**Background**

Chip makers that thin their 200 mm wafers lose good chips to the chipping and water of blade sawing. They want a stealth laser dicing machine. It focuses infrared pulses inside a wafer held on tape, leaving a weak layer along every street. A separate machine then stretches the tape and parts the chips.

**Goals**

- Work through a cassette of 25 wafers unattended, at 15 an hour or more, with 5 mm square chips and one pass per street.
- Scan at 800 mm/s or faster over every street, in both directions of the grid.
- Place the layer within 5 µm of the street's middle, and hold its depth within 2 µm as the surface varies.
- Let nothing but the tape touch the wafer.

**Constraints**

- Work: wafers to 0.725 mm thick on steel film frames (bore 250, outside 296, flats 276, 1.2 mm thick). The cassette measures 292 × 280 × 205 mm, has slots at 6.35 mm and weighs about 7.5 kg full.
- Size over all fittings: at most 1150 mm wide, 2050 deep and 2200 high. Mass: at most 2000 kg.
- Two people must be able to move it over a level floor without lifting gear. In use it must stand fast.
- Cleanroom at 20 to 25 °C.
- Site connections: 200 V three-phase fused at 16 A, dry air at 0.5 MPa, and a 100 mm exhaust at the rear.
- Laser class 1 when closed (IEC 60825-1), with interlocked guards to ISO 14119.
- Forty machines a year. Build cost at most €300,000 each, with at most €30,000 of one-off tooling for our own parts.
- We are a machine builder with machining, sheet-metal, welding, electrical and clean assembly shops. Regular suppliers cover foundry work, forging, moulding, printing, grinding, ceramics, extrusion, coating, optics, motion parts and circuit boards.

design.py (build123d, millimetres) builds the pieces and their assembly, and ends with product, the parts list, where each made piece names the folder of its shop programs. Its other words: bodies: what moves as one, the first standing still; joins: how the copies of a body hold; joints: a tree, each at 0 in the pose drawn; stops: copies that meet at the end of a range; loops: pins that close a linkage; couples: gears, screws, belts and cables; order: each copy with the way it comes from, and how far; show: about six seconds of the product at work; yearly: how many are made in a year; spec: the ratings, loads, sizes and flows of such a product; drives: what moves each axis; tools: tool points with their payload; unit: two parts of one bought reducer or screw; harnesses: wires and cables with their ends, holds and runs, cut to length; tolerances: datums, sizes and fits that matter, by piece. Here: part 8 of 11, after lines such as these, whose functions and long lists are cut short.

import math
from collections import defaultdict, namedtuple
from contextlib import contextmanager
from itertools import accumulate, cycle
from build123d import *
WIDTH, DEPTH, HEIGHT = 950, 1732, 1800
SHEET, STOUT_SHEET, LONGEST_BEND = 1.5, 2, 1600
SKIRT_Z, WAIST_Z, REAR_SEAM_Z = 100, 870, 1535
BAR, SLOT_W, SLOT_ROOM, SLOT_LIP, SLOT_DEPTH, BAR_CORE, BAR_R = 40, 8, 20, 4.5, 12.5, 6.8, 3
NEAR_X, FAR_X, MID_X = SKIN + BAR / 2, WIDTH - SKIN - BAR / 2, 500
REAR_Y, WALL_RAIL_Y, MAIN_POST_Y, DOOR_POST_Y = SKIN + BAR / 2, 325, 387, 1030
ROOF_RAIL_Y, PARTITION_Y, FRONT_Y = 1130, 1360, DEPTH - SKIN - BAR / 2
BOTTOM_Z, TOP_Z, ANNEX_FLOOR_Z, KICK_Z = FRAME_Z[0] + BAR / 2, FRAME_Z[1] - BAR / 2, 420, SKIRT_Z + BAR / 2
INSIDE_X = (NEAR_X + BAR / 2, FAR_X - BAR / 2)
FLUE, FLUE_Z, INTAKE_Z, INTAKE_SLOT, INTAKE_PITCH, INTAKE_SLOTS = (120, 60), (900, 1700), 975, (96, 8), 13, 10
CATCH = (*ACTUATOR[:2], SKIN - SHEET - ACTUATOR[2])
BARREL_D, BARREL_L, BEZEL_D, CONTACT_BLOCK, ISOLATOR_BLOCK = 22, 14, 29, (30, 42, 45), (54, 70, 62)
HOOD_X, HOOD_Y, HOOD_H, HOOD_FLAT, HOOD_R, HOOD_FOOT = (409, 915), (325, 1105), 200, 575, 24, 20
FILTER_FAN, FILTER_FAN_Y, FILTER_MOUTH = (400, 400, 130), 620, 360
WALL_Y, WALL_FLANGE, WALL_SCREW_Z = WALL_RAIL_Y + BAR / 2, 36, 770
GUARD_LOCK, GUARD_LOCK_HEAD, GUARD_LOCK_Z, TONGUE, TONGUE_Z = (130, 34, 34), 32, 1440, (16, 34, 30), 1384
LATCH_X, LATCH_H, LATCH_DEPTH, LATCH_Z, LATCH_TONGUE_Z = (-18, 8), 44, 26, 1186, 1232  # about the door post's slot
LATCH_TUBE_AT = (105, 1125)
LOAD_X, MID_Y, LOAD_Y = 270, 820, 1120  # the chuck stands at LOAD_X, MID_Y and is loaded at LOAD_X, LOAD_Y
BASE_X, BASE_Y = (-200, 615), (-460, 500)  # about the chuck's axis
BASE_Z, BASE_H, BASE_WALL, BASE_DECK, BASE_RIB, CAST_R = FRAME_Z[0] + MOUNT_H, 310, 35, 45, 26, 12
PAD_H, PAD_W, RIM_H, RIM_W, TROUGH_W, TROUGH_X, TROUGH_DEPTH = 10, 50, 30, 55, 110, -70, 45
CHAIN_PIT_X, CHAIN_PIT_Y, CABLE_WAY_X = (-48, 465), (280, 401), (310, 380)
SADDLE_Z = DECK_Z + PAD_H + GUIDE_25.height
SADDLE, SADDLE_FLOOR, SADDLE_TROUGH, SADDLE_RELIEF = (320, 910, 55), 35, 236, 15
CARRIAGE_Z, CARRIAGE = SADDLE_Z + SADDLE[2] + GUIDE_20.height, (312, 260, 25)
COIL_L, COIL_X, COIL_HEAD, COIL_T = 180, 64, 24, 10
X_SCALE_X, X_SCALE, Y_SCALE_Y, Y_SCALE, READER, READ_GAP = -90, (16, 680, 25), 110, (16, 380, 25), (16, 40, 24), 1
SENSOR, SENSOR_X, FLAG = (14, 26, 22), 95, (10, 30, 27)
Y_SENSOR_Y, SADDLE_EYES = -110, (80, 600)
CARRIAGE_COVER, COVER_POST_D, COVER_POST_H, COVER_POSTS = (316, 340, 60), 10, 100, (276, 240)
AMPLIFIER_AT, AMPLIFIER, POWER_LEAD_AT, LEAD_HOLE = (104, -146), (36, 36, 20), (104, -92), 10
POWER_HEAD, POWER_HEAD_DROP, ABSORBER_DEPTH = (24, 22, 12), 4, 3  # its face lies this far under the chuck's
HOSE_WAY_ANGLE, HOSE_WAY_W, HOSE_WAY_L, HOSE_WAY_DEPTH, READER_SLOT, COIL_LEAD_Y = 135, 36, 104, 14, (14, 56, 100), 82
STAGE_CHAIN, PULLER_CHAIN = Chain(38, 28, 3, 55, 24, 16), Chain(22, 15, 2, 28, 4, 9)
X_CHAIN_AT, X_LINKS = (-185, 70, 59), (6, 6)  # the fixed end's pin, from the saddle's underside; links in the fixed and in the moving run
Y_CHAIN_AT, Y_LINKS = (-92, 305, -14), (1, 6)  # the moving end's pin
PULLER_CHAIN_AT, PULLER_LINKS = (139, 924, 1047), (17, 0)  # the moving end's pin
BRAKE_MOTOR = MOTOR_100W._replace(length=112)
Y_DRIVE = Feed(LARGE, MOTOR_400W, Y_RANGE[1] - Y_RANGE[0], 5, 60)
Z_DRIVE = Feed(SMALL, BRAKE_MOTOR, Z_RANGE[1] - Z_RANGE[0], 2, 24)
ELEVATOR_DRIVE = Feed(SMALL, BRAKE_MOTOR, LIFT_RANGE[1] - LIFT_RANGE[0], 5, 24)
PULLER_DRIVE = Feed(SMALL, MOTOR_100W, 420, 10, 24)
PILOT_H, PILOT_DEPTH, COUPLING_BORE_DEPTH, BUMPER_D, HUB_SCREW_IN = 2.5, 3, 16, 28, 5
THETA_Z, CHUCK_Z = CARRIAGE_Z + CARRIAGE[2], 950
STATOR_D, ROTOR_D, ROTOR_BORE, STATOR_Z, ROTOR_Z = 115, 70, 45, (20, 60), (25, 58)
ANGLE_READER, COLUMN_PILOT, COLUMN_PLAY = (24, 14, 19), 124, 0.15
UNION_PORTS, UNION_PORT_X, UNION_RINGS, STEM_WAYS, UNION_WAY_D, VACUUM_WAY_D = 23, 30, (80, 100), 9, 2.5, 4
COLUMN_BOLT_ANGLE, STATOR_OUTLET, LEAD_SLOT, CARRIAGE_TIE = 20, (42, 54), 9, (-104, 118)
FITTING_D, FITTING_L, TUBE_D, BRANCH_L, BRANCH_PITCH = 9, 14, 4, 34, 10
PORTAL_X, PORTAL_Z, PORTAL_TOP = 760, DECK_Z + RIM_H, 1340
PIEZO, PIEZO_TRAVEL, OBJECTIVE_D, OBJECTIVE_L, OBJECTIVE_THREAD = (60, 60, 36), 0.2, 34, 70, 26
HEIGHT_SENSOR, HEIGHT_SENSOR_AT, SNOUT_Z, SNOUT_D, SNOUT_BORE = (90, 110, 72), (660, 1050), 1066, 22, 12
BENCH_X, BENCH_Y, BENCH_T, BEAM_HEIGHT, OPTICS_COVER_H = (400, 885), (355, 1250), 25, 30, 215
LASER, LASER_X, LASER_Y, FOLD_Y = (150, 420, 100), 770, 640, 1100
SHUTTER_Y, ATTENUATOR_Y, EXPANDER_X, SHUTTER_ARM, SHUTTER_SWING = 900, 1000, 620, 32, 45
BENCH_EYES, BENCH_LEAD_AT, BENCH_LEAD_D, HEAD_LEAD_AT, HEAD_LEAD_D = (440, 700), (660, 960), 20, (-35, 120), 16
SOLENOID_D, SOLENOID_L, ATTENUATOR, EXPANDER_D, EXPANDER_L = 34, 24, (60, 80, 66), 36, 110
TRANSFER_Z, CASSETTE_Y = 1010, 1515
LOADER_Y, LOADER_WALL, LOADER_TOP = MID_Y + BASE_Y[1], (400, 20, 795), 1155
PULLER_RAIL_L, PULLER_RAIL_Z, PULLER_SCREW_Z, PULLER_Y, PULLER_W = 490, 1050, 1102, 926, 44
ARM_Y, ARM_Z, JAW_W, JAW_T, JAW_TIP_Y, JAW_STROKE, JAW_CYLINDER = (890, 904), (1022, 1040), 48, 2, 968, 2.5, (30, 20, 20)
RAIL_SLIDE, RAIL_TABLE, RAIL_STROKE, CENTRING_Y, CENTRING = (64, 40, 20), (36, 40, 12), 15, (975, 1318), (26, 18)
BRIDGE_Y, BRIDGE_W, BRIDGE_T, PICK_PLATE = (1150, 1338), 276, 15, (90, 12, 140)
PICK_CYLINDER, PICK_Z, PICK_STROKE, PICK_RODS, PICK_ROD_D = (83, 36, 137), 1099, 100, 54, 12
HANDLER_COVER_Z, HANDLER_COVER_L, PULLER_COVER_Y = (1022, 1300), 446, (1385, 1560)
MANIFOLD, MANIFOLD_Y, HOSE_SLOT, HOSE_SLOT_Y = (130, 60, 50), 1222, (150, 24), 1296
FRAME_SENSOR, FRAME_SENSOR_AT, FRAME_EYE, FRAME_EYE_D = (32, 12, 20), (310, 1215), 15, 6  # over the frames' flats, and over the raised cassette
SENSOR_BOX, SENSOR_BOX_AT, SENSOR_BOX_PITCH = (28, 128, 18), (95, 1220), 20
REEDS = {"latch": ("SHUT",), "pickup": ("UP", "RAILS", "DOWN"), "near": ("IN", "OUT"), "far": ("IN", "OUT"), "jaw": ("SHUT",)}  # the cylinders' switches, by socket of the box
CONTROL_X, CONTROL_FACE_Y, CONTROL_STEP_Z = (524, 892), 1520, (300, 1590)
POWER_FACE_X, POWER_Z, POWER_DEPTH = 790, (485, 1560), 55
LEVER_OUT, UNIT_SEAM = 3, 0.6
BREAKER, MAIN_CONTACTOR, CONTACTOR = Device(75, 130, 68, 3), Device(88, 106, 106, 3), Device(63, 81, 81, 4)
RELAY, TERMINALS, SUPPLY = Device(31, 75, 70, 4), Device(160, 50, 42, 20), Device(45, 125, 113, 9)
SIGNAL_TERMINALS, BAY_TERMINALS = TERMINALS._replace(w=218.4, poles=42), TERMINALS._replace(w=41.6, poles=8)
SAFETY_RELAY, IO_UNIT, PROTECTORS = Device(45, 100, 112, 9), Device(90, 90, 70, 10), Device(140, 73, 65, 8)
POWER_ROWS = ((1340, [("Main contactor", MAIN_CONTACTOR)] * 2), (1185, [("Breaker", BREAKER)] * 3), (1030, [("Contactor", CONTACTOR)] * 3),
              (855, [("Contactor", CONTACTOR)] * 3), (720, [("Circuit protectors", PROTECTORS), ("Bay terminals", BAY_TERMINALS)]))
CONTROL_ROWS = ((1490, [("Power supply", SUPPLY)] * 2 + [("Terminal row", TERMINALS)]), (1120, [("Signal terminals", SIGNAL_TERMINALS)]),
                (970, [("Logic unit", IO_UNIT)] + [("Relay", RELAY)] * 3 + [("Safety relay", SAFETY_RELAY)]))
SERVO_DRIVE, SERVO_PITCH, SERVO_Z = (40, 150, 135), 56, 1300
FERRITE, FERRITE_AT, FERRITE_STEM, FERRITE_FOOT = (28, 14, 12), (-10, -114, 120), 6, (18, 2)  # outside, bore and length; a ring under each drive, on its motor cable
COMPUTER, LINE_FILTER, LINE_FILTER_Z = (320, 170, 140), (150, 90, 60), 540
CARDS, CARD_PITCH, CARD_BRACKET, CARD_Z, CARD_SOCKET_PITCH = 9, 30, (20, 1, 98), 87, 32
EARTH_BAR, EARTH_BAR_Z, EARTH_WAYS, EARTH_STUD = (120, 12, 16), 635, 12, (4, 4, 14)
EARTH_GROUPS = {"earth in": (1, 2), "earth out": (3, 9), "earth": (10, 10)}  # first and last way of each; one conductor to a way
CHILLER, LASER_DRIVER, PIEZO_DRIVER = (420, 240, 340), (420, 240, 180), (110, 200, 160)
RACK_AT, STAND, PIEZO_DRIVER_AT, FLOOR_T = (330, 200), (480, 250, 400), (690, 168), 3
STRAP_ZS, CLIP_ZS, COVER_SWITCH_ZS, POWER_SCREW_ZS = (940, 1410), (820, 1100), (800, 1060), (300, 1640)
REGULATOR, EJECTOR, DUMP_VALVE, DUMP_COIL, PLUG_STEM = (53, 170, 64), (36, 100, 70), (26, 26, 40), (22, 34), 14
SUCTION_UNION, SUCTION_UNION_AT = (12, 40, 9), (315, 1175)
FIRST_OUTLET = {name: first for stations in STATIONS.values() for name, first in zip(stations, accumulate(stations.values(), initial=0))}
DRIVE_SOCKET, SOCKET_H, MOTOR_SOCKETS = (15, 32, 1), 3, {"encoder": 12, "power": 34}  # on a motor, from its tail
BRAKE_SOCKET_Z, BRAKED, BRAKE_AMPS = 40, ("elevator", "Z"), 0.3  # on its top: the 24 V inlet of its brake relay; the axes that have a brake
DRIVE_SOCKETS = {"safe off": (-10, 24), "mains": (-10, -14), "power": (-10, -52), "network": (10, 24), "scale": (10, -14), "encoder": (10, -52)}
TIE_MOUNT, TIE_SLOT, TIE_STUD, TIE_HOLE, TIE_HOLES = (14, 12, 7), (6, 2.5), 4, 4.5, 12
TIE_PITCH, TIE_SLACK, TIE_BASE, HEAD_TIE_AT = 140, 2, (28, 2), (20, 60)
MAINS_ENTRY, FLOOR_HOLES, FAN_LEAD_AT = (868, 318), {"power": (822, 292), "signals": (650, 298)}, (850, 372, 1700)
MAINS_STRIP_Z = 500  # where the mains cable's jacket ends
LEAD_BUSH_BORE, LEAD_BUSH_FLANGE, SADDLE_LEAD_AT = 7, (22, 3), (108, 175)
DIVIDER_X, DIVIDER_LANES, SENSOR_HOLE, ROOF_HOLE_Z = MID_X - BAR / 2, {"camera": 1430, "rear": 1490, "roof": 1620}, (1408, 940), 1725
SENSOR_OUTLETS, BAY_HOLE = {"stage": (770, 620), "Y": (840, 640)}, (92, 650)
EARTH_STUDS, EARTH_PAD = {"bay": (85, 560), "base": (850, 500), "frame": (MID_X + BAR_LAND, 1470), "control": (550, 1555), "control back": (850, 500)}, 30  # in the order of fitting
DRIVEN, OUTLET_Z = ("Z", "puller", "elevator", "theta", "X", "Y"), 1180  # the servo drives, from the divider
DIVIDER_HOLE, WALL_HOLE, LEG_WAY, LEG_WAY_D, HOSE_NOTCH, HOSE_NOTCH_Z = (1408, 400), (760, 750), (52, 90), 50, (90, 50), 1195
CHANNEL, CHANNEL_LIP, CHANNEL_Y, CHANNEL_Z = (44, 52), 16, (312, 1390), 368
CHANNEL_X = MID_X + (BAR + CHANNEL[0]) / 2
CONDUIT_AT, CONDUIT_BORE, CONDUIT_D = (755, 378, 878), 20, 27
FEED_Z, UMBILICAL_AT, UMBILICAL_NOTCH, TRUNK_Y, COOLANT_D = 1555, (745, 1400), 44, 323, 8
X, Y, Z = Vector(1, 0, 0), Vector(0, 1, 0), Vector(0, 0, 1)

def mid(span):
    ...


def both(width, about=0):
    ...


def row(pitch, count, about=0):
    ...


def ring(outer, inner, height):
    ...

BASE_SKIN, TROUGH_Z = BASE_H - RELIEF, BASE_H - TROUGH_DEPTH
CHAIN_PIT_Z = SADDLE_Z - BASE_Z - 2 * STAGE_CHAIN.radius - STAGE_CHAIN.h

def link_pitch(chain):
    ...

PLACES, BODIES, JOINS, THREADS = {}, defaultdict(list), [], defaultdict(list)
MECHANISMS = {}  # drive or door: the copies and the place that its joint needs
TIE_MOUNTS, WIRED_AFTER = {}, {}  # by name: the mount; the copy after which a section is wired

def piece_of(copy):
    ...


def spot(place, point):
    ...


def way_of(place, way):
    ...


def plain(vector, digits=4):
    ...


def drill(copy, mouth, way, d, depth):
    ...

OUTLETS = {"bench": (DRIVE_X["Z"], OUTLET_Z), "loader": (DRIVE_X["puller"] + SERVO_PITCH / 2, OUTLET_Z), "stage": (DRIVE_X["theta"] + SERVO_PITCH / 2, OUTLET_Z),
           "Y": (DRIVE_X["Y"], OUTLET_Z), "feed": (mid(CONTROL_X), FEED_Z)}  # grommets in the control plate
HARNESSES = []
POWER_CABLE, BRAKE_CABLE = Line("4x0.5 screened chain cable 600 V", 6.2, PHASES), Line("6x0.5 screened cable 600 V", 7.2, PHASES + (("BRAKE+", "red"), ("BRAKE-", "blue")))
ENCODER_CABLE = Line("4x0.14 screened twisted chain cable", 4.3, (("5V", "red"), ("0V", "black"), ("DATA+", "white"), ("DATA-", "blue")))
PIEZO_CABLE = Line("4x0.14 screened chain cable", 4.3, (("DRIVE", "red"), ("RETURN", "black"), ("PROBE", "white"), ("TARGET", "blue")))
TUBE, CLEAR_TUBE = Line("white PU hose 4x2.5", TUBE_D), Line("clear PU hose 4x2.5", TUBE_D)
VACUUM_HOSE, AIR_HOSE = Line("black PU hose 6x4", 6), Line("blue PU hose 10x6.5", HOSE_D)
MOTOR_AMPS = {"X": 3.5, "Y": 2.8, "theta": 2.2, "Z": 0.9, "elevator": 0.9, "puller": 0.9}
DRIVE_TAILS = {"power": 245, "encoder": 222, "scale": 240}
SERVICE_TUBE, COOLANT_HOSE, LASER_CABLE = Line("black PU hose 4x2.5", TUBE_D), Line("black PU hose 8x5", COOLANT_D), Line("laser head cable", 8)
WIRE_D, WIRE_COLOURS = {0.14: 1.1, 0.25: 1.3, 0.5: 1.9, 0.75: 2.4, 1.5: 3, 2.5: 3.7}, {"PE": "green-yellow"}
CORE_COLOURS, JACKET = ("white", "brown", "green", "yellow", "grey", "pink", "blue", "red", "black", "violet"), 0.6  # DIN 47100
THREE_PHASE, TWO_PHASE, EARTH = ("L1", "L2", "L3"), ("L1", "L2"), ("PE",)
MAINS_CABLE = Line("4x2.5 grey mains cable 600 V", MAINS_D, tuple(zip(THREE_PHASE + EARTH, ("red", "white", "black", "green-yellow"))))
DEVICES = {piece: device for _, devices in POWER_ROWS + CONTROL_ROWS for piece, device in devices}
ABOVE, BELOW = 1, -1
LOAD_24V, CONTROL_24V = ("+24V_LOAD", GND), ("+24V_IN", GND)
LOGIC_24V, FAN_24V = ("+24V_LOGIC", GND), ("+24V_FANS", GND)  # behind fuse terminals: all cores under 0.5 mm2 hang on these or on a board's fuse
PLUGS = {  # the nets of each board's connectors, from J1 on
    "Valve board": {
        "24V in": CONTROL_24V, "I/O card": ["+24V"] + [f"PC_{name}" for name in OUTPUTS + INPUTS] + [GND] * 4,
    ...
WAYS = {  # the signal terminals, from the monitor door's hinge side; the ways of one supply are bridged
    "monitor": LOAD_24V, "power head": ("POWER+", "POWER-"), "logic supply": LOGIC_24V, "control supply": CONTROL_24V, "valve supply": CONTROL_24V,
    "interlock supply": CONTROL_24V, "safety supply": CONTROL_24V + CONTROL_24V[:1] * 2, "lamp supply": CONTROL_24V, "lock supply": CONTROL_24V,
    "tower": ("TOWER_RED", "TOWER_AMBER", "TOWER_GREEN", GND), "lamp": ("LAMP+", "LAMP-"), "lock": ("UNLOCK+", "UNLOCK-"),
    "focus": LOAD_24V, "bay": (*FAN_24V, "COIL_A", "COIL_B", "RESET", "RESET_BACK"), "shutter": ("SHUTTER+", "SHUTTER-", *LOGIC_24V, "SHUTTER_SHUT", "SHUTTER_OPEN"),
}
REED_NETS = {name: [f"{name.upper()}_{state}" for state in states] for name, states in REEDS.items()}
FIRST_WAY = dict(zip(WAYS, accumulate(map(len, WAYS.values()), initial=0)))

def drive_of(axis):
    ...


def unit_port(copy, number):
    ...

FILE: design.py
class Harness:
    """It is laid at a section's step of the order; what comes later is plugged and tied once the cabinet stands, or `after` a copy."""

    def __init__(self, name, section):
        self.after, self.ends, self.holds, self.seats, self.runs, self.cables, self.wires = WIRED_AFTER[section], {}, {}, {}, [], [], []
        self.nets = {}
        HARNESSES.append({"name": name, "after": self.after, "ends": self.ends, "holds": self.holds, "runs": self.runs, "cables": self.cables, "wires": self.wires})

    def __enter__(self):
        return self

    def __exit__(self, *_):
        ways = [(cable["d"], self.way(cable["from"], cable["to"])) for cable in self.cables]
        ways += [(WIRE_D[float(size.split()[0])], self.way(first.split(".")[0], last.split(".")[0])) for _, first, last, size, _ in self.wires]
        for run in self.runs:
            if list(run) == ["via"] and self.holds and sum(run["via"][0] in way and run["via"][-1] in way for _, way in ways) > 1:
                run["cover"] = "ties"
        for key, (foot, up) in self.seats.items():
            sizes = [d for d, way in ways if key in way]
            self.holds[key]["at"] = plain(foot + up * math.hypot(*sizes) * (0.6 if sizes[1:] else 0.5))

    def way(self, first, last, behind=None):
        """The ends and holds between two of them."""
        if first == last:
            return [last]
        chains = [[stop for stop in run["via"] if isinstance(stop, str)] for run in self.runs]
        onward = {b for chain in chains for a, b in [*zip(chain, chain[1:]), *zip(chain[1:], chain)] if a == first and b != behind}
        return next(([first, *rest] for stop in onward if (rest := self.way(stop, last, first))), [])

    def when(self, copy, after=None):
        laid, placed_at, finished = map(list(PLACES).index, (self.after, copy, WIRED_AFTER["cabinet"]))
        return {"after": after or WIRED_AFTER["cabinet"]} if laid < placed_at <= finished else {}

    def end(self, key, copy, by, at, out, after=None, pitch=None, **ways):
        """In the copy's own coordinates."""
        ways = {word: plain(way_of(PLACES[copy], way)) for word, way in dict(ways, out=out).items()}
        self.ends[key] = {"on": copy, "by": by, "at": plain(spot(PLACES[copy], at)), **ways, **self.when(copy, after), **({"pitch": pitch} if pitch else {})}
        return key

    def port(self, key, copy, number):
        return self.end(key, copy, "fitting", *unit_port(copy, number)[1:])

    def poles(self, key, copy, side, count=3, first=0):
        """Terminals of a device on a rail, above or below it."""
        w, h, d, poles = DEVICES[piece_of(copy)]
        return self.end(key, copy, "ferrule", ((first + count / 2) * w / poles - w / 2, side * h / 2, 0.55 * d), Y * side, pitch=round(w / poles, 1), row=X)

    def plug(self, board, name, **more):
        key = f"{board.split()[0]} {name}".lower()
        self.ends[key] = {"board": f"{board}-1", "ref": f"J{list(PLUGS[board]).index(name) + 1}", "keyed": "labelled", **self.when(f"{board}-1"), **more}
        self.nets[key] = PLUGS[board][name]
        return key

    def ways(self, name):
        """The field side of a group of signal terminals."""
        (w, h, d, poles), key = SIGNAL_TERMINALS, f"{name} ways"
        self.nets[key] = WAYS[name]
        return self.end(key, "Signal terminals-1", "ferrule", ((FIRST_WAY[name] + len(WAYS[name]) / 2) * w / poles - w / 2, 0.39 * h, 0.72 * d), Z, pitch=round(w / poles, 1), row=X)

    def card(self, key, by, slot, level):
        """A socket on one of the computer's cards: the lower (-1), middle (0) or upper (1)."""
        self.end(key, "Computer-1", by, (row(CARD_PITCH, CARDS)[slot], COMPUTER[1] / 2 + CARD_BRACKET[1], CARD_Z + level * CARD_SOCKET_PITCH), Y, row=Z)
        self.ends[key]["keyed"] = "labelled"
        return key

    def contacts(self, key, number):
        return self.end(key, f"Contact block-{number}", "ferrule", (0, CONTACT_BLOCK[1] / 2, -25), Y, pitch=7, row=X)

    def door_switch(self, key, number, side=0):
        return self.end(key, f"Door switch-{number}", "lead", (side * CATCH[0] / 5, -CATCH[1] / 2, CATCH[2] / 2), -Y)

    def reed(self, name, case, at, out, kind="cable"):
        """The lead of a cylinder's reed switches. Gives its ends at the sensor box and at the cylinder."""
        socket = (0, row(SENSOR_BOX_PITCH, len(REEDS))[list(REEDS).index(name)], SENSOR_BOX[2] + SOCKET_H)
        plug, lead = self.end(f"{name} reed plug", "Sensor box-1", f"M8 {max(3, len(REEDS[name]) + 1)}", socket, Z), self.end(f"{name} reed", case, "lead", at, out)
        self.ends[plug]["keyed"] = "labelled"
        self.signal(plug, lead, 0.01, kind=kind, nets=(LOGIC_24V[0], *REED_NETS[name]))
        return plug, lead

    def drive_plug(self, axis, socket, by):
        key = self.end(f"{axis} {socket} drive", drive_of(axis), by, (*DRIVE_SOCKETS[socket], SERVO_DRIVE[2] + DRIVE_SOCKET[2]), Z, row=-Y)
        self.ends[key]["keyed"] = "coded and labelled"
        return key

    def tie(self, key, copy, at, along, up=None, after=None):
        """The bundle lies at `at`, or on it if `up` is given."""
        self.holds[key] = {"tie": copy, "at": plain(at), "along": plain(along), **self.when(copy, after)}
        if up is not None:
            self.seats[key] = (Vector(at), up)
        return key

    def mounts(self, *keys):
        for key in keys:
            place = PLACES[TIE_MOUNTS[key]]
            self.tie(key, TIE_MOUNTS[key], spot(place, Z * TIE_MOUNT[2]), way_of(place, Y), way_of(place, Z))

    def sheet_tie(self, key, sheet, foot, along, up):
        """A tie through two holes."""
        for u in both(TIE_HOLES):
            drill(sheet, Vector(foot) + along.cross(up) * u, -up, TIE_HOLE, STOUT_SHEET)
        return self.tie(key, sheet, foot, along, up)

    def clip(self, key, copy, foot, along, up):
        """A self-adhesive clip, where no hole may be."""
        self.tie(key, copy, foot, along, up)
        self.holds[key] |= {"by": "tape", "on": self.holds[key].pop("tie")}
        return key

    def lane(self, name, hold, copy, first, last, up):
        """A straight stretch with evenly spaced holds of one kind. Gives their names."""
        first, reach = Vector(first), Vector(last) - Vector(first)
        count = math.ceil(reach.length / TIE_PITCH)
        keys = [hold(f"{name} {k + 1}", copy, first + reach * (k / count), reach.normalized(), up) for k in range(count + 1)]
        for before, behind in zip(keys, keys[1:]):
            self.run(before, round(reach.length / count) + TIE_SLACK, behind)
        return keys

    def on_plate(self, name, first, last):
        return self.lane(name, self.sheet_tie, "Control plate-1", *[(x, CONTROL_FACE_Y, z) for x, z in (first, last)], Y)

    def on_divider(self, name, low, high):
        return self.lane("divider", self.sheet_tie, "Divider-1", *[(DIVIDER_X, DIVIDER_LANES[name], z) for z in (low, high)], X)

    def fork(self, key, at, along, copy=None):
        self.holds[key] = {"at": plain(at), "along": plain(Vector(along).normalized()), **(self.when(copy) if copy else {})}
        return key

    def run(self, *via, **more):
        self.runs.append({"via": [stop if isinstance(stop, (str, int)) else list(plain(stop)) for stop in via], **more})

    def tail(self, end, *via):
        """The run from an end to its first hold. Gives the end."""
        self.run(end, *via)
        return end

    def chain(self, name, chain, links):
        tooth = chain.lug + chain.tongue / 2
        fixed, moving = [self.tie(f"{name} {half}", copy := f"{name} chain {half} half-1", spot(PLACES[copy], -Y * tooth), way_of(PLACES[copy], Y)) for half in ("fixed", "moving")]
        self.run(fixed, round(sum(links) * link_pitch(chain) + math.pi * chain.radius + 2 * tooth), moving, chain=True)

    def line(self, line, first, last, net="", amps=0.2):
        cores = [[name if name == "PE" else f"{net.upper()}_{name}", str(pin), str(pin), colour, amps * (name != "PE")] for pin, (name, colour) in enumerate(line.cores, 1)]
        self.cables.append({"kind": line.kind, "d": line.d, "from": first, "to": last, **({"cores": cores} if cores else {})})

    def signal(self, first, last, amps=0.05, mm2=0.14, kind="cable", nets=None):
        """A cable with a core for each net of its first end."""
        pins = [(net, str(pin)) for pin, net in enumerate(nets or self.nets[first], 1) if net]
        self.cables.append({"kind": f"{len(pins)}x{mm2} {kind}", "d": round(WIRE_D[mm2] * max(2, 1.2 * math.sqrt(len(pins))) + 2 * JACKET, 1), "from": first, "to": last,
                            "cores": [[net, pin, pin, colour, amps] for (net, pin), colour in zip(pins, cycle(CORE_COLOURS))]})

    def blue(self, nets, first, last, amps=0.1, mm2=0.5):
        """Single 24 V wires, side by side between two (end, first pin)."""
        for k, net in enumerate(nets):
            self.wires.append([net, f"{first[0]}.{first[1] + k}", f"{last[0]}.{last[1] + k}", f"{mm2} mm2 blue flex", amps])

    def single(self, net, names, first, last, mm2, amps, pins=(1, 1)):
        """Single wires, side by side from the given pins on."""
        for k, name in enumerate(names):
            self.wires.append([name if name == "PE" else f"{net}_{name}", f"{first}.{pins[0] + k}", f"{last}.{pins[1] + k}",
                               f"{mm2} mm2 {WIRE_COLOURS.get(name, 'black')} 600 V", amps * (name != "PE")])

    def to_drive(self, axis, socket, line):
        """The end `axis socket` is wired to its servo drive, from the fork under the drives."""
        key = f"{axis} {socket}"
        ring = [spot(PLACES[drive_of(axis)], Vector(FERRITE_AT) + Z * along) for along in both(2 * FERRITE[2])] if socket == "power" else []
        plug = self.drive_plug(axis, socket, f"pluggable 5.08 {len(line.cores)}" if ring else "D-sub 9")
        self.run("fork", DRIVE_TAILS[socket], *ring, plug)
        if ring:  # the cable passes its ferrite ring before the plug goes on
            self.ends[plug]["fitted_in_place"] = True
        self.line(line, f"{key} drive", key, axis if socket == "power" else f"{axis}_{socket}", MOTOR_AMPS[axis] if socket == "power" else 0.2)

    def motor(self, axis, feed, hold, tails):
        """A motor's power and encoder cables; `tails` are their lengths from its plugs to the first hold."""
        lines = {"power": BRAKE_CABLE if feed.motor is BRAKE_MOTOR else POWER_CABLE, "encoder": ENCODER_CABLE}
        for (socket, line), tail in zip(lines.items(), tails):
            mouth = (0, feed.motor.side / 2 + SOCKET_H, MOTOR_SOCKETS[socket] - feed.motor.length)
            self.run(self.end(f"{axis} {socket}", MECHANISMS[axis.lower()]["motor"][0], "M17 7" if socket == "power" else "M12 4", mouth, Y), tail, hold)
            self.to_drive(axis, socket, line)

    def up_the_plate(self, name, count):
        """Ties up the back of the control plate, and a bow through the grommet to the fork in front. Gives this stretch of a run."""
        (x, z), pitch, stretch = OUTLETS[name], 165, ["fork"]
        self.fork("fork", (x, CONTROL_FACE_Y + 50, z), Y, "Control plate-1")
        for k in range(1, count + 1):
            stretch[:0] = [self.sheet_tie(f"plate {k}", "Control plate-1", (x, CONTROL_FACE_Y - STOUT_SHEET, z - k * pitch), Z, -Y),
                           *([pitch + 4] if k > 1 else [270, (x, CONTROL_FACE_Y - 55, z - 45), (x, CONTROL_FACE_Y, z)])]
        return stretch


def suction_union(h, key, side):
    return h.end(key, "Suction union-1", "fitting", (0, side * SUCTION_UNION[1] / 2, SUCTION_UNION[2]), Y * side)

def wire_stage():
    """X motor, rotary table and read heads through both chains; air and vacuum from the utility bay to the table and the loader."""
    with Harness("Stage loom", "stage") as h:
        h.end("X power", "X motor coil-1", "lead", (COIL_X, COIL_LEAD_Y, CARRIAGE_Z - SADDLE_Z - SADDLE_FLOOR), Z)
        h.end("X encoder", "Scale reader-2", "lead", (0, READER[1] / 2, READER[2] / 2), Y)
        h.end("theta power", "Table motor stator-1", "lead", (STATOR_OUTLET[1], 0, LEAD_SLOT / 2 - STATOR_Z[0]), X, "@rotary table")
        h.end("theta encoder", "Table encoder head-1", "lead", (0, ANGLE_READER[1] / 2, PILOT_DEPTH + LEAD_SLOT / 2), Y)
        h.end("Y scale", "Scale reader-1", "lead", (0, -READER[1] / 2, READER[2] / 2), -Y)
        h.mounts("carriage", "saddle", "pit_turn", "pit_lane", "pit_exit")
        for key, length in (("X power", 215), ("X encoder", 125), ("theta power", 105), ("theta encoder", 200)):
            h.run(key, length, "carriage")
        h.chain("X", STAGE_CHAIN, X_LINKS)
        h.chain("Y", STAGE_CHAIN, Y_LINKS)
        h.run("carriage", 135, "X moving")
        h.run("X fixed", 118, "saddle", 140, "Y moving")
        h.run("Y scale", 250, "saddle")
        h.run("Y fixed", 185, (LOAD_X + CHAIN_PIT_X[0] + 14, MID_Y + mid(CHAIN_PIT_Y), BASE_Z + CHAIN_PIT_Z + 12), "pit_turn", 244, "pit_lane", 135, "pit_exit", 375, *h.up_the_plate("stage", 3))
        for axis, socket in (("X", "power"), ("X", "encoder"), ("theta", "power"), ("theta", "encoder"), ("Y", "scale")):
            h.to_drive(axis, socket, POWER_CABLE if socket == "power" else ENCODER_CABLE)

        for key, y in (("channel rear", CHANNEL_Y[0] + 15), ("channel front", CHANNEL_Y[1] - 12)):
            h.sheet_tie(key, "Cable channel-1", (CHANNEL_X - 7, y, CHANNEL_Z + SHEET), Y, Z)
        h.run("channel rear", 1055, "channel front", **{"in": "Cable channel-1"})
        h.run("channel front", 270, "pit_exit")
        for name, y, source, number, line, lengths in zip(("shut", "vacuum", "release"), row(UNION_PORTS / 2, 3), ("Table valve manifold-1", "Vacuum ejector-1", "Table valve manifold-1"),
                                                          (FIRST_OUTLET["shut"], 1, FIRST_OUTLET["release"]), (TUBE, VACUUM_HOSE, TUBE), ((285, 140), (255, 135), (315, 135))):
            h.run(h.port(f"{name} source", source, number), lengths[0], "channel rear")
            h.run("carriage", lengths[1], h.end(name, "Rotary union body-1", "fitting", (UNION_PORT_X, y, -HOSE_WAY_DEPTH / 2), X))
            h.line(line, f"{name} source", name)
        for k, z in enumerate((560, 810, 1060), 1):
            h.sheet_tie(f"divider {k}", "Divider-1", (DIVIDER_X, PARTITION_Y + 90, z), Z, X)
        h.fork("loader", (LOAD_X + 100, MANIFOLD_Y + 30, HOSE_NOTCH_Z - 5), -X)
        h.holds["loader"]["after"] = WIRED_AFTER["handler"]
        h.run("channel front", 240, "divider 1", 254, "divider 2", 254, "divider 3", 395, (MID_X + BAR, PARTITION_Y, HOSE_NOTCH_Z - 20), (MID_X - 30, LOADER_Y - 35, HOSE_NOTCH_Z), "loader")
        h.run(h.port("loader air source", "Dump valve-1", 0), 295, "channel rear")
        h.run(h.port("cup vacuum source", "Vacuum ejector-1", 2), 245, "channel rear")  # the second station; the first serves the chuck alone
        for name, line, length in ((h.port("loader air", "Valve manifold-1", -1), AIR_HOSE, 104), (suction_union(h, "cup vacuum", -1), VACUUM_HOSE, 135)):
            h.run("loader", length, name)
            h.ends[name]["after"] = WIRED_AFTER["handler"]
            h.line(line, f"{name} source", name)
        wire_stage_signals(h)
    with Harness("Power head lead", "handler") as h:
        h.run(h.end("head", "Power head-1", "lead", (-6, -3, -POWER_HEAD[2]), -Z), 70, h.end("amplifier", "Power amplifier-1", "JST XH 2", (10, -10, AMPLIFIER[2]), Z, row=X))
        h.signal("head", "amplifier", 0.01, nets=("THERMOPILE+", "THERMOPILE-"))


def wire_stage_signals(h):
    """Valves, X limit sensors and frame sensor to the valve board; the power head to the signal terminals; the sensor box to the logic unit."""
    (x, z), floor_z, (hole_x, hole_y) = SENSOR_OUTLETS["stage"], SADDLE_Z + SADDLE_FLOOR, (LOAD_X + SADDLE_LEAD_AT[0], MID_Y + SADDLE_LEAD_AT[1])
    h.run("pit_exit", 360, (x, CONTROL_FACE_Y - 20, z), h.fork("board", (x, CONTROL_FACE_Y + 35, z + 5), (0, 3, 1), "Control plate-1"))
    trough = h.lane("trough", h.clip, "Saddle-1", (hole_x + 3, hole_y - 400, floor_z), (hole_x + 3, hole_y - 80, floor_z), Z)
    h.clip("trough end", "Saddle-1", (hole_x + 3, hole_y + 65, floor_z), Y, Z)
    for key in trough:
        h.holds[key]["after"] = "Limit dog-2"
    under = h.lane("under", h.clip, "Saddle-1", *[(LOAD_X + u, hole_y, SADDLE_Z + SADDLE_RELIEF) for u in (40, -60)], -Z)
    h.run(h.fork("saddle hole", (hole_x, hole_y, floor_z), -Z), 92, (hole_x, hole_y, SADDLE_Z + SADDLE_RELIEF), under[0])
    h.run(under[-1], 190, "saddle")
    h.clip("column side", "Carriage-1", (LOAD_X + 106, MID_Y, THETA_Z), Y, Z)
    h.clip("column front", "Carriage-1", (LOAD_X + 20, MID_Y + 105, THETA_Z), -X, Z)
    h.run("column side", 155, "column front", 135, "carriage")
    h.tail(h.end("power head", "Power amplifier-1", "lead", (0, AMPLIFIER[1] / 2, AMPLIFIER[2] - 5), Y), 190, spot(PLACES["Table column-1"], (*POWER_LEAD_AT, COVER_POST_H)), "column side")
    h.signal(h.tail(h.ways("power head"), 125, "fork"), "power head", kind="screened chain cable")
    for key, inset, rise, along in (("over slot", 95, 125, -Z), ("beside slot", 25, 10, -Z)):
        h.clip(key, "Loader wall-1", (DIVIDER_X - inset, LOADER_Y + LOADER_WALL[1], TRANSFER_Z + rise), along, Y)
    h.clip("grommet", "Divider-1", (DIVIDER_X, SENSOR_HOLE[0] + 18, SENSOR_HOLE[1] - 55), -Z, X)
    valve_lead = ((-MANIFOLD[0] / 2, 18, 16), -X)
    for name, length, copy, (at, out), *via in (
            ("X_MINUS", 95, "Limit sensor-3", ((3, SENSOR[1] / 2, 5), Y), 80, trough[0]),
            ("X_PLUS", 100, "Limit sensor-4", ((-3, SENSOR[1] / 2, 5), Y), 80, "trough end", 71, "saddle hole"),
            ("FRAME", 110, "Frame sensor-1", ((-FRAME_SENSOR[0] / 2, 0, 6), -X), 125, "over slot", 145, "beside slot", 175, (DIVIDER_X, *SENSOR_HOLE), "grommet", 85, "divider 2"),
            ("Loader valves", 140, "Valve manifold-1", ((MANIFOLD[0] / 4, MANIFOLD[1] / 2, 16), Y), 165, "loader"),
            ("Table valves", 125, "Table valve manifold-1", valve_lead, 340, "channel rear"),
            ("Chuck ejector", 115, "Vacuum ejector-1", ((-EJECTOR[0] / 4, EJECTOR[1] / 2, EJECTOR[2] - 15), Y), 294, "channel rear"),
            ("Cup ejector", 100, "Vacuum ejector-1", ((EJECTOR[0] / 4, EJECTOR[1] / 2, EJECTOR[2] - 15), Y), 286, "channel rear")):
        h.signal(h.tail(h.plug("Valve board", name), length, "board"), h.tail(h.end(name, copy, "lead", at, out), *via), kind="chain cable" if name[0] == "X" else "cable")
    h.run(trough[-1], 85, "saddle hole")
    coil = h.end("dump valve", "Dump valve-1", "lead", (-DUMP_COIL[0] / 2, -DUMP_COIL[1], DUMP_VALVE[2] / 2), -X)
    h.signal(h.tail(h.plug("Interlock board", "Air release"), 195, "board"), h.tail(coil, 310, "channel rear"), 0.1)
    reeds = [LOGIC_24V[0], *(net for nets in REED_NETS.values() for net in nets)]
    h.clip("bridge", "Loader bridge-1", (LOAD_X - 50, LOADER_Y, LOADER_TOP + BRIDGE_T), X, Z)
    h.holds["bridge"]["after"] = WIRED_AFTER["handler"]
    h.clip("beside relays", "Divider-1", (DIVIDER_X, CONTROL_FACE_Y + 40, CONTROL_ROWS[2][0]), Y, X)
    h.tail(h.end("sensor box", "Sensor box-1", "lead", (0, SENSOR_BOX[1] / 2, 6), Y), 150, "bridge", 175, "loader")
    h.tail(h.end("reed inputs", "Logic unit-1", f"pluggable 3.81 {len(reeds)}", (25, 0, IO_UNIT.d - LEVER_OUT), Z, row=X), 365, "beside relays", 165, "divider 3")
    h.signal("reed inputs", "sensor box", 0.01, nets=reeds)


def wire_motors():
    with Harness("Y motor loom", "bench") as h:
        h.mounts("leg")
        h.motor("Y", Y_DRIVE, "leg", (405, 410))
        h.run("leg", 435, *h.up_the_plate("Y", 2))
        (x, z), skin_z, edge_x = SENSOR_OUTLETS["Y"], BASE_Z + BASE_SKIN, LOAD_X + BASE_X[1] - 25
        deck = h.lane("deck", h.clip, "Base-1", *[(u, MID_Y + Y_SENSOR_Y - 28, skin_z) for u in (LOAD_X + 90, PORTAL_X + 10)], Z)
        edge = h.lane("edge", h.clip, "Base-1", *[(edge_x, y, skin_z) for y in both(TROUGH_W + 30, MID_Y)], Z)
        h.run(deck[-1], 130, edge[0])
        h.run(edge[-1], 330, "leg")
        h.run("leg", 405, (x, CONTROL_FACE_Y - 20, z), h.fork("board", (x - 3, CONTROL_FACE_Y + 30, z + 3), (-1, 4, 1), "Control plate-1"))
        for k, (name, length, side, tail, hold) in enumerate((("Y_MINUS", 105, 1, 116, deck[0]), ("Y_PLUS", 115, -1, 174, deck[-1])), 1):
            h.signal(h.tail(h.plug("Valve board", name), length, "board"), h.tail(h.end(name, f"Limit sensor-{k}", "lead", (0, side * SENSOR[1] / 2, 5), Y * side), tail, hold))
    with Harness("Loader loom", "handler") as h:
        h.mounts("wall_high", "wall_low", "wall_exit")
        h.motor("puller", PULLER_DRIVE, "wall_high", (230, 260))
        h.motor("elevator", ELEVATOR_DRIVE, "wall_exit", (74, 95))
        h.run("wall_high", 425, "wall_low", 415, (LOAD_X, PARTITION_Y, 345), "wall_exit", 385, (DIVIDER_X, *DIVIDER_HOLE), (CONTROL_X[0] + 75, CONTROL_FACE_Y - 45, DIVIDER_HOLE[1] + 10), *h.up_the_plate("loader", 4))
    with Harness("Bench loom", "bench") as h:
        h.mounts("bench_middle", "bench_end")
        h.motor("Z", Z_DRIVE, "bench_middle", (175, 185))
        h.run("bench_middle", 204, "bench_end", 382, *h.up_the_plate("bench", 0))
        h.run(h.end("shutter", "Shutter solenoid case-1", "JST XH 6", (0, SOLENOID_D / 2, -SOLENOID_L / 2), Y, row=Z), 125,
              h.clip("under beam", "Optics bench-1", (LASER_X - 30, SHUTTER_Y + 42, PORTAL_TOP + BENCH_T), -X, Z), 215, (*BENCH_LEAD_AT, PORTAL_TOP + BENCH_T / 2),
              h.clip("bench hole", "Optics bench-1", (BENCH_LEAD_AT[0] - 70, BENCH_LEAD_AT[1] + 25, PORTAL_TOP), (Y - 2 * X).normalized(), -Z), 70, "bench_middle")
        h.signal(h.tail(h.ways("shutter"), 92, "fork"), "shutter", 0.4)


def wire_head():
    """Piezo and height sensor, in a conduit down the rear wall to the focus controller."""
    with Harness("Head loom", "bench") as h:
        h.mounts("head", "head_plate")
        top = TIE_MOUNTS["conduit_top"]
        h.tie("conduit top", top, spot(PLACES[top], Z * (TIE_MOUNT[2] + CONDUIT_D / 2)), -Y)
        h.holds["conduit foot"] = {"by": "Conduit holder-1", "at": plain(CONDUIT_AT), "along": plain(-Z)}
        h.fork("annex", (WALL_HOLE[0] - 5, WALL_Y - 35, WALL_HOLE[1] - 10), -Y, "Rear wall-1")
        h.run("head", 270, "head_plate", 103, "conduit top")
        h.run("conduit top", 560, "conduit foot", cover=f"grey conduit {CONDUIT_BORE}")
        h.run("conduit foot", 200, "annex")
        h.end("piezo", "Piezo case-1", "lead", (22, -PIEZO[1] / 2, -26), -Y)
        h.end("height", "Height sensor-1", "lead", (-30, HEIGHT_SENSOR[2] / 2, 35), Y)
        for key, line, x, (tail, length) in (("piezo", PIEZO_CABLE, -15, (125, 175)), ("height", ENCODER_CABLE, 25, (62, 150))):
            h.run(key, tail, "head")
            h.run("annex", length, h.end(f"{key} plug", "Focus controller-1", "push-pull 4" if key == "piezo" else "M12 4", (x, 52, PIEZO_DRIVER[2]), Z))
            h.line(line, f"{key} plug", key, key)


def pipe_handler():
    """From the loader's valves to its cylinders and to the service door's latch; vacuum on to the cups; the cylinders' switches to the sensor box."""
    manifold = "Valve manifold-1"

    def cylinder(h, name, case, first, last, lengths, *points):
        for k, (before, behind) in enumerate(lengths):
            source, end = h.port(f"{name} valve {'AB'[k]}", manifold, FIRST_OUTLET[name] + k), h.port(f"{name} {'AB'[k]}", case, k)
            h.run(source, before, first)
            h.run(last, behind, *points, end)
            h.line(TUBE, source, end)

    with Harness("Jaw tubes", "handler") as h:
        h.chain("Puller", PULLER_CHAIN, PULLER_LINKS)
        h.fork("slot", (PULLER_CHAIN_AT[0], HOSE_SLOT_Y, LOADER_TOP + BRIDGE_T + 20), -Z)
        h.run("slot", 185, "Puller fixed")
        bend = (PULLER_CHAIN_AT[0] + 25, PULLER_Y + 20, mid(ARM_Z) + 4)
        cylinder(h, "jaw", "Jaw cylinder case-1", "slot", "Puller moving", ((125, 134), (105, 132)), bend)
        plug, lead = h.reed("jaw", "Jaw cylinder case-1", (-JAW_CYLINDER[0] / 2, 7, JAW_CYLINDER[2] / 2), -X, "chain cable")
        h.run(plug, 90, "slot")
        h.run("Puller moving", 135, bend, lead)
    for name, valve, outlet, port, length in (("A", "pickup", 1, 1, 152), ("B", "pickup", 0, 0, 143), ("C", "first stroke", 0, 2, 140)):
        with Harness(f"Pickup tube {name}", "handler") as h:
            h.run(h.port("valve", manifold, FIRST_OUTLET[valve] + outlet), length, h.port("cylinder", "Pickup cylinder case-1", port))
            h.line(TUBE, "valve", "cylinder")
    with Harness("Pickup switch lead", "handler") as h:
        plug, lead = h.reed("pickup", "Pickup cylinder case-1", (-PICK_CYLINDER[0] / 2, -12, 112), -X)
        h.run(plug, 195, lead)
    with Harness("Suction tube", "handler") as h:
        h.run(suction_union(h, "union", 1), 243, h.end("cups", "Air fitting-1", "fitting", (0, 0, FITTING_L), Z))
        h.line(TUBE, "union", "cups")
    with Harness("Rail tubes", "handler") as h:
        h.mounts("rails_high", "rails_low", "rails_across")
        h.fork("valves", (LOAD_X + 50, HOSE_SLOT_Y - 20, HANDLER_COVER_Z[1] - 40), (X + Y / 2).normalized())
        h.clip("under port", "Loader wall-1", (LOAD_X + 70, LOADER_Y, TRANSFER_Z - 100), -X, -Y)
        h.run("valves", 240, "rails_high", 154, "rails_low", 150, "under port", 142, "rails_across")
        cylinder(h, "near", "Rail cylinder case-1", "valves", "rails_across", ((135, 120), (125, 105)))
        cylinder(h, "far", "Rail cylinder case-2", "valves", "rails_low", ((115, 100), (105, 78)))
        bow = PLACES[TIE_MOUNTS["rails_low"]].position - Vector(15, 15, 35)
        for k, (name, *via) in enumerate((("near", "rails_across", 120), ("far", "rails_low", 120, bow)), 1):
            plug, lead = h.reed(name, f"Rail cylinder case-{k}", (0, 0, -RAIL_SLIDE[2]), -Z)
            h.run(plug, 270, "valves")
            h.run(*via, lead)
    with Harness("Latch tube", "handler") as h:
        lock_x, lock_y = NEAR_X + GUARD_LOCK[1] / 2, DOOR_POST_Y - BAR - GUARD_LOCK[2]
        lock = h.lane("lock", h.clip, "Guard lock-1", *[(lock_x, lock_y + 8, z) for z in both(GUARD_LOCK[0] - 20, GUARD_LOCK_Z)], X)
        post = h.lane("post", h.clip, "Door post-1", *[(INSIDE_X[0], DOOR_POST_Y + BAR - 9, z) for z in both(GUARD_LOCK[0] - 20, GUARD_LOCK_Z)[::-1]], X)
        bow, bush = (lock_x - 8, lock_y - 55, LATCH_TONGUE_Z), (*LATCH_TUBE_AT, HANDLER_COVER_Z[1])
        h.run(h.port("latch", "Latch cylinder case-1", 0), 260, bow, lock[0])
        h.run(lock[-1], 130, post[0])
        h.run(post[-1], 285, bush, h.port("valve", manifold, FIRST_OUTLET["latch"]))
        h.line(CLEAR_TUBE, "valve", "latch")
        plug, lead = h.reed("latch", "Latch cylinder case-1", (LATCH_X[1] - 3, LATCH_H / 2, 3), Y)
        h.run(lead, 57, h.clip("beside tongue", "Door post-1", (lock_x - 4, DOOR_POST_Y - BAR, LATCH_TONGUE_Z + TONGUE[2]), Z, -Y), 130, lock[0])
        h.run(post[-1], 230, bush, plug)


def link(name, net, first, length, last, mm2, amps, *points):
    """Three phases from one device to the next, each as (copy, side)."""
    with Harness(name, "cabinet") as h:
        h.run(h.poles("from", *first), length, *points, h.poles("to", *last))
        h.single(net, THREE_PHASE, "from", "to", mm2, amps)


def isolator_poles(h, side):
    return h.end("isolator", "Isolator switch-1", "ferrule", (0, side * ISOLATOR_BLOCK[1] / 2, 22 - ISOLATOR_BLOCK[2]), Y * side, pitch=13, row=X)


def earth_ways(h, key, side):
    ways = row(EARTH_BAR[0] / EARTH_WAYS, EARTH_WAYS)
    at = (mid([ways[k] for k in EARTH_GROUPS[key]]), side * EARTH_BAR[1] / 2, EARTH_BAR[2] / 2)
    return h.end(key, "Earth bar-1", "ferrule", at, Y * side, pitch=EARTH_BAR[0] / EARTH_WAYS, row=X)


def earth_ring(h, name, out=Y):
    return h.end(f"{name} stud", f"Earth stud-{list(EARTH_STUDS).index(name) + 1}", f"ring M{EARTH_STUD[0]}", (0, 0, EARTH_STUD[1]), out, row=Z)


def wire_power_bay():
    with Harness("Mains cable", "cabinet") as h:
        h.ends["supply"] = {"by": "open", "at": [*MAINS_ENTRY, SKIRT_Z], "out": [0, 0, 1]}
        h.holds["gland"] = {"by": "Cable gland-1", "at": plain(spot(PLACES["Cable gland-1"], Z * 8)), "along": plain(Z)}
        low, high = [h.sheet_tie(f"keeper {k}", f"Cable keeper-{k}", (FAR_X + BAR / 2, WALL_Y - 21, z), Z, -X) for k, z in enumerate(CLIP_ZS, 1)]
        h.ends["strip"] = {"by": "strip", "at": [*MAINS_ENTRY, MAINS_STRIP_Z], "along": [0, 0, 1]}
        h.run("supply", 345, "gland", 68, "strip")
        h.line(MAINS_CABLE, "supply", "strip", "mains", 8)
        h.run("strip", 345, low, 281, high, 590, isolator_poles(h, ABOVE), cover="grey sleeve")
        h.run("strip", 190, earth_ways(h, "earth", BELOW))
        for pin, (name, colour) in enumerate(MAINS_CABLE.cores[:3], 1):
            h.wires.append([f"MAINS_{name}", f"strip.{pin}", f"isolator.{pin}", f"2.5 mm2 {colour} 600 V", 8])
        h.single("", EARTH, "strip", "earth", 2.5, 0, (4, 1))  # the earth core goes first and unbroken to the earth bar
    link("Main link", "K1", ("Main contactor-1", BELOW), 225, ("Main contactor-2", BELOW), 2.5, 6, (POWER_FACE_X + BREAKER.d + 20, RACK_AT[1], POWER_ROWS[1][0] + 25))
    for k in (1, 2, 3):
        link(f"Breaker link {k}", f"Q{k}", (f"Breaker-{k}", BELOW), 44, (f"Contactor-{k}", ABOVE), 1.5, 4)
        link(f"Contactor link {k}", f"KM{k}", (f"Contactor-{k}", BELOW), 90, (f"Contactor-{k + 3}", ABOVE), 1.5, 4)

    with Harness("Power loom", "cabinet") as h:
        trunk = [h.sheet_tie(f"trunk {k}", "Power plate-1", (POWER_FACE_X, TRUNK_Y, z), Z, X) for k, z in enumerate((1275, 1095, 930, 660, 530), 1)]
        for upper, length, lower in zip(trunk, (186, 169, 278, 134), trunk[1:]):
            h.run(upper, length, lower)
        h.run(isolator_poles(h, BELOW), 295, trunk[0])
        for k, length in ((1, 340), (2, 210)):
            h.run(h.poles(f"K{k}", f"Main contactor-{k}", ABOVE), length, trunk[0])
        breakers = [h.poles(f"Q{k}", f"Breaker-{k}", ABOVE) for k in (3, 2, 1)]
        for first, length, last in zip([trunk[0], *breakers], (70, 110, 110), breakers):
            h.run(first, length, last)
        for key, k, count, length in (("loader branch", 4, 3, 360), ("stage branch", 5, 3, 265), ("laser branch", 6, 2, 200)):
            h.run(h.poles(key, f"Contactor-{k}", BELOW, count), length, trunk[3])
        h.run(h.poles("protected", "Circuit protectors-1", ABOVE, 8), 240, trunk[3])
        for key, u, length in (("filter in", 45, 130), ("filter out", -45, 220)):
            h.run(trunk[3], length, h.end(key, "Line filter-1", "ferrule", (u, LINE_FILTER[1] / 2, LINE_FILTER[2] - 15), Y, pitch=12, row=X))
        h.run("filter out", 105, h.poles("protectors", "Circuit protectors-1", BELOW, 2))
        h.run("filter out", 56, earth_ways(h, "earth in", BELOW))
        h.run(earth_ways(h, "earth out", ABOVE), 250, (POWER_FACE_X + 40, TRUNK_Y - 50, EARTH_BAR_Z + 15), trunk[4])
        h.single("", EARTH, "earth in", h.tail(earth_ring(h, "bay"), 110, "earth in"), 2.5, 0)
        h.single("SWITCHED", THREE_PHASE, "isolator", "filter in", 2.5, 8)
        h.single("FILTERED", THREE_PHASE, "filter out", "K1", 2.5, 6)
        h.single("FILTERED", TWO_PHASE, "filter out", "protectors", 2.5, 5)
        h.single("", EARTH, "filter out", "earth in", 2.5, 0, (4, 2))
        for first, last in zip(["K2", *breakers], breakers):
            h.single("K2", THREE_PHASE, first, last, 2.5, 6)

        rack_x, floor_z = RACK_AT[0] + STAND[0] / 2 + 55, ANNEX_FLOOR_Z + BAR / 2 + FLOOR_T
        h.sheet_tie("rack 1", "Rear wall-1", (rack_x + 60, WALL_Y, floor_z + 25), -X, -Y)
        for k, z in ((2, 620), (3, 800)):
            h.sheet_tie(f"rack {k}", "Rear wall-1", (rack_x, WALL_Y, z), Z, -Y)
        h.run(trunk[4], 190, "rack 1", 190, "rack 2", 184, "rack 3", cover="sleeve")
        h.run("rack 2", 150, h.end("chiller", "Chiller-1", "C13", (CHILLER[0] / 2, 55, CHILLER[2] - 80), X, row=Y), cover="sleeve")
        h.run("rack 3", 160, h.end("laser", "Laser driver-1", "C13", (LASER_DRIVER[0] / 2, 55, 50), X, row=Y), cover="sleeve")
        for key, y in (("channel rear", CHANNEL_Y[0] + 15), ("channel front", LOADER_Y + 8)):
            h.sheet_tie(key, "Cable channel-1", (MID_X + BAR / 2 + SHEET, y, CHANNEL_Z + CHANNEL[1] - 18), Y, X)
        h.run(trunk[4], 455, (*FLOOR_HOLES["power"], floor_z), (rack_x + 40, WALL_Y - 65, ANNEX_FLOOR_Z - 20), "channel rear")
        h.run("channel rear", 1005, "channel front", **{"in": "Cable channel-1"})
        h.run("channel front", 360, *h.up_the_plate("feed", 6))
        h.run("fork", 50, h.poles("terminals", "Terminal row-1", ABOVE, 11))
        h.run("fork", 150, h.end("computer", "Computer-1", "C13", (-100, COMPUTER[1] / 2, 25), Y, row=X), cover="sleeve")
        x, y, z = FAN_LEAD_AT
        riser = [h.sheet_tie("riser 1", "Power plate-1", (POWER_FACE_X, TRUNK_Y, POWER_Z[1] - 110), Z, X), h.sheet_tie("riser 2", "Upper rear wall-1", (x, WALL_Y, z - 100), Z, -Y)]
        fan = h.end("filter fan", "Filter fan-1", "lead", (x - mid(HOOD_X) - 30, -FILTER_FAN[1] / 2, FILTER_FAN[2] / 2), -Y)
        h.run(trunk[0], 200, riser[0], 170, riser[1], 325, (x, WALL_Y, z), (x, y, HEIGHT), fan, cover="sleeve")
        for way, (net, names, source, pin, load, first, mm2, amps) in enumerate((
                ("SUPPLIES", TWO_PHASE, "protected", 1, "terminals", 1, 0.75, 1.4), ("STAGE", THREE_PHASE, "stage branch", 1, "terminals", 4, 1.5, 4),
                ("LOADER", THREE_PHASE, "loader branch", 1, "terminals", 8, 1.5, 1.5), ("COMPUTER", TWO_PHASE, "protected", 3, "computer", 1, 0.75, 1),
                ("CHILLER", TWO_PHASE, "protected", 5, "chiller", 1, 0.75, 2.3), ("LASER", TWO_PHASE, "laser branch", 1, "laser", 1, 1.5, 2.5),
                ("FAN", TWO_PHASE, "protected", 7, fan, 1, 0.75, 0.3)), 1):
            h.single(net, names, source, load, mm2, amps, (pin, first))
            h.single(net, EARTH, "earth out", load, mm2, amps, (way, first + len(names)))


def wire_feeds():
    """From the upper terminal row to the drives and the 24 V supplies, looped on from one to the next in twin ferrules."""
    for net, first, axes, length, amps in (("STAGE", 3, DRIVEN[3:], 280, 4), ("LOADER", 7, DRIVEN[2::-1], 285, 1.5)):
        with Harness(f"{net.capitalize()} drive feed", "cabinet") as h:
            stops = [h.poles("terminals", "Terminal row-1", BELOW, 4, first), *(h.drive_plug(axis, "mains", "pluggable 5.08 5") for axis in axes)]
            for before, free, behind in zip(stops, (length, 100, 100), stops[1:]):
                h.run(before, free, behind, cover="ties")
                h.single(net, THREE_PHASE + EARTH, before, behind, 1.5, amps)
    with Harness("Supply feed", "cabinet") as h:
        stops = [h.poles("terminals", "Terminal row-1", BELOW), *(h.poles(f"supply {k}", f"Power supply-{k}", BELOW) for k in (2, 1))]
        for before, free, behind in zip(stops, (100, 78), stops[1:]):
            h.run(before, free, behind)
            h.single("SUPPLIES", TWO_PHASE + EARTH, before, behind, 0.75, 1.4)
    with Harness("Brake feed", "cabinet") as h:  # each drive's relay passes it to pins 5 and 6 of the motor plug while the drive holds the load
        stops = [h.poles("supply", "Power supply-1", BELOW, 2, SUPPLY.poles - 2),
                 *(h.end(f"{axis} brake supply", drive_of(axis), "pluggable 3.81 2", (0, SERVO_DRIVE[1] / 2, BRAKE_SOCKET_Z), Y, row=X) for axis in BRAKED)]
        for k, (before, free, behind) in enumerate(zip(stops, (145, 145), stops[1:])):
            h.ends[behind]["keyed"] = "labelled"
            h.run(before, free, behind, cover="ties")
            h.blue(LOAD_24V, (before, 1), (behind, 1), BRAKE_AMPS * (len(BRAKED) - k))
    with Harness("Plate earth", "cabinet") as h:
        h.single("", EARTH, h.poles("terminals", "Terminal row-1", ABOVE, 1, 11), h.tail(earth_ring(h, "control", -X), 110, "terminals"), 2.5, 0)
    with Harness("Frame earth", "cabinet") as h:
        h.single("", EARTH, h.poles("terminals", "Terminal row-1", BELOW, 1, TERMINALS.poles - 1), h.tail(earth_ring(h, "frame", -Y), 190, "terminals"), 2.5, 0)
    with Harness("Base earth", "cabinet") as h:  # across the rubber mounts
        h.single("", EARTH, earth_ring(h, "control back", -Y), h.tail(earth_ring(h, "base", -Y), 240, "control back stud"), 2.5, 0)


def wire_laser():
    """The driver's cable and the chiller's two hoses, up the back of the rear wall to the laser head."""
    x, z = UMBILICAL_AT
    with Harness("Laser umbilical", "bench") as h:
        h.fork("fork", (x, WALL_Y - 10, z), -Y)
        high, low = [h.sheet_tie(f"wall {k}", "Rear wall-1", (x - 15, WALL_Y, z - drop), -Z, -Y) for k, drop in ((1, 200), (2, 340))]
        h.run("fork", 262, high, 144, low)
        past_trunk = (x - 40, WALL_Y - FLUE[1] - 20, z - 415)
        h.run(h.end("head", "Laser head-1", "M17 12", (x - LASER_X, -LASER[1] / 2, 43), -Y), 44, "fork")
        h.run(low, 240, past_trunk, h.end("driver", "Laser driver-1", "M17 12", (LASER_DRIVER[0] / 2, 40, LASER_DRIVER[2] - 50), X))
        h.line(LASER_CABLE, "driver", "head")
        for k, (name, tail, length) in enumerate((("flow", 91, 490), ("return", 91, 475))):
            h.run(h.port(f"head {name}", "Laser head-1", k), tail, "fork")
            h.run(low, length, h.port(f"chiller {name}", "Chiller-1", k))
            h.line(COOLANT_HOSE, f"chiller {name}", f"head {name}")
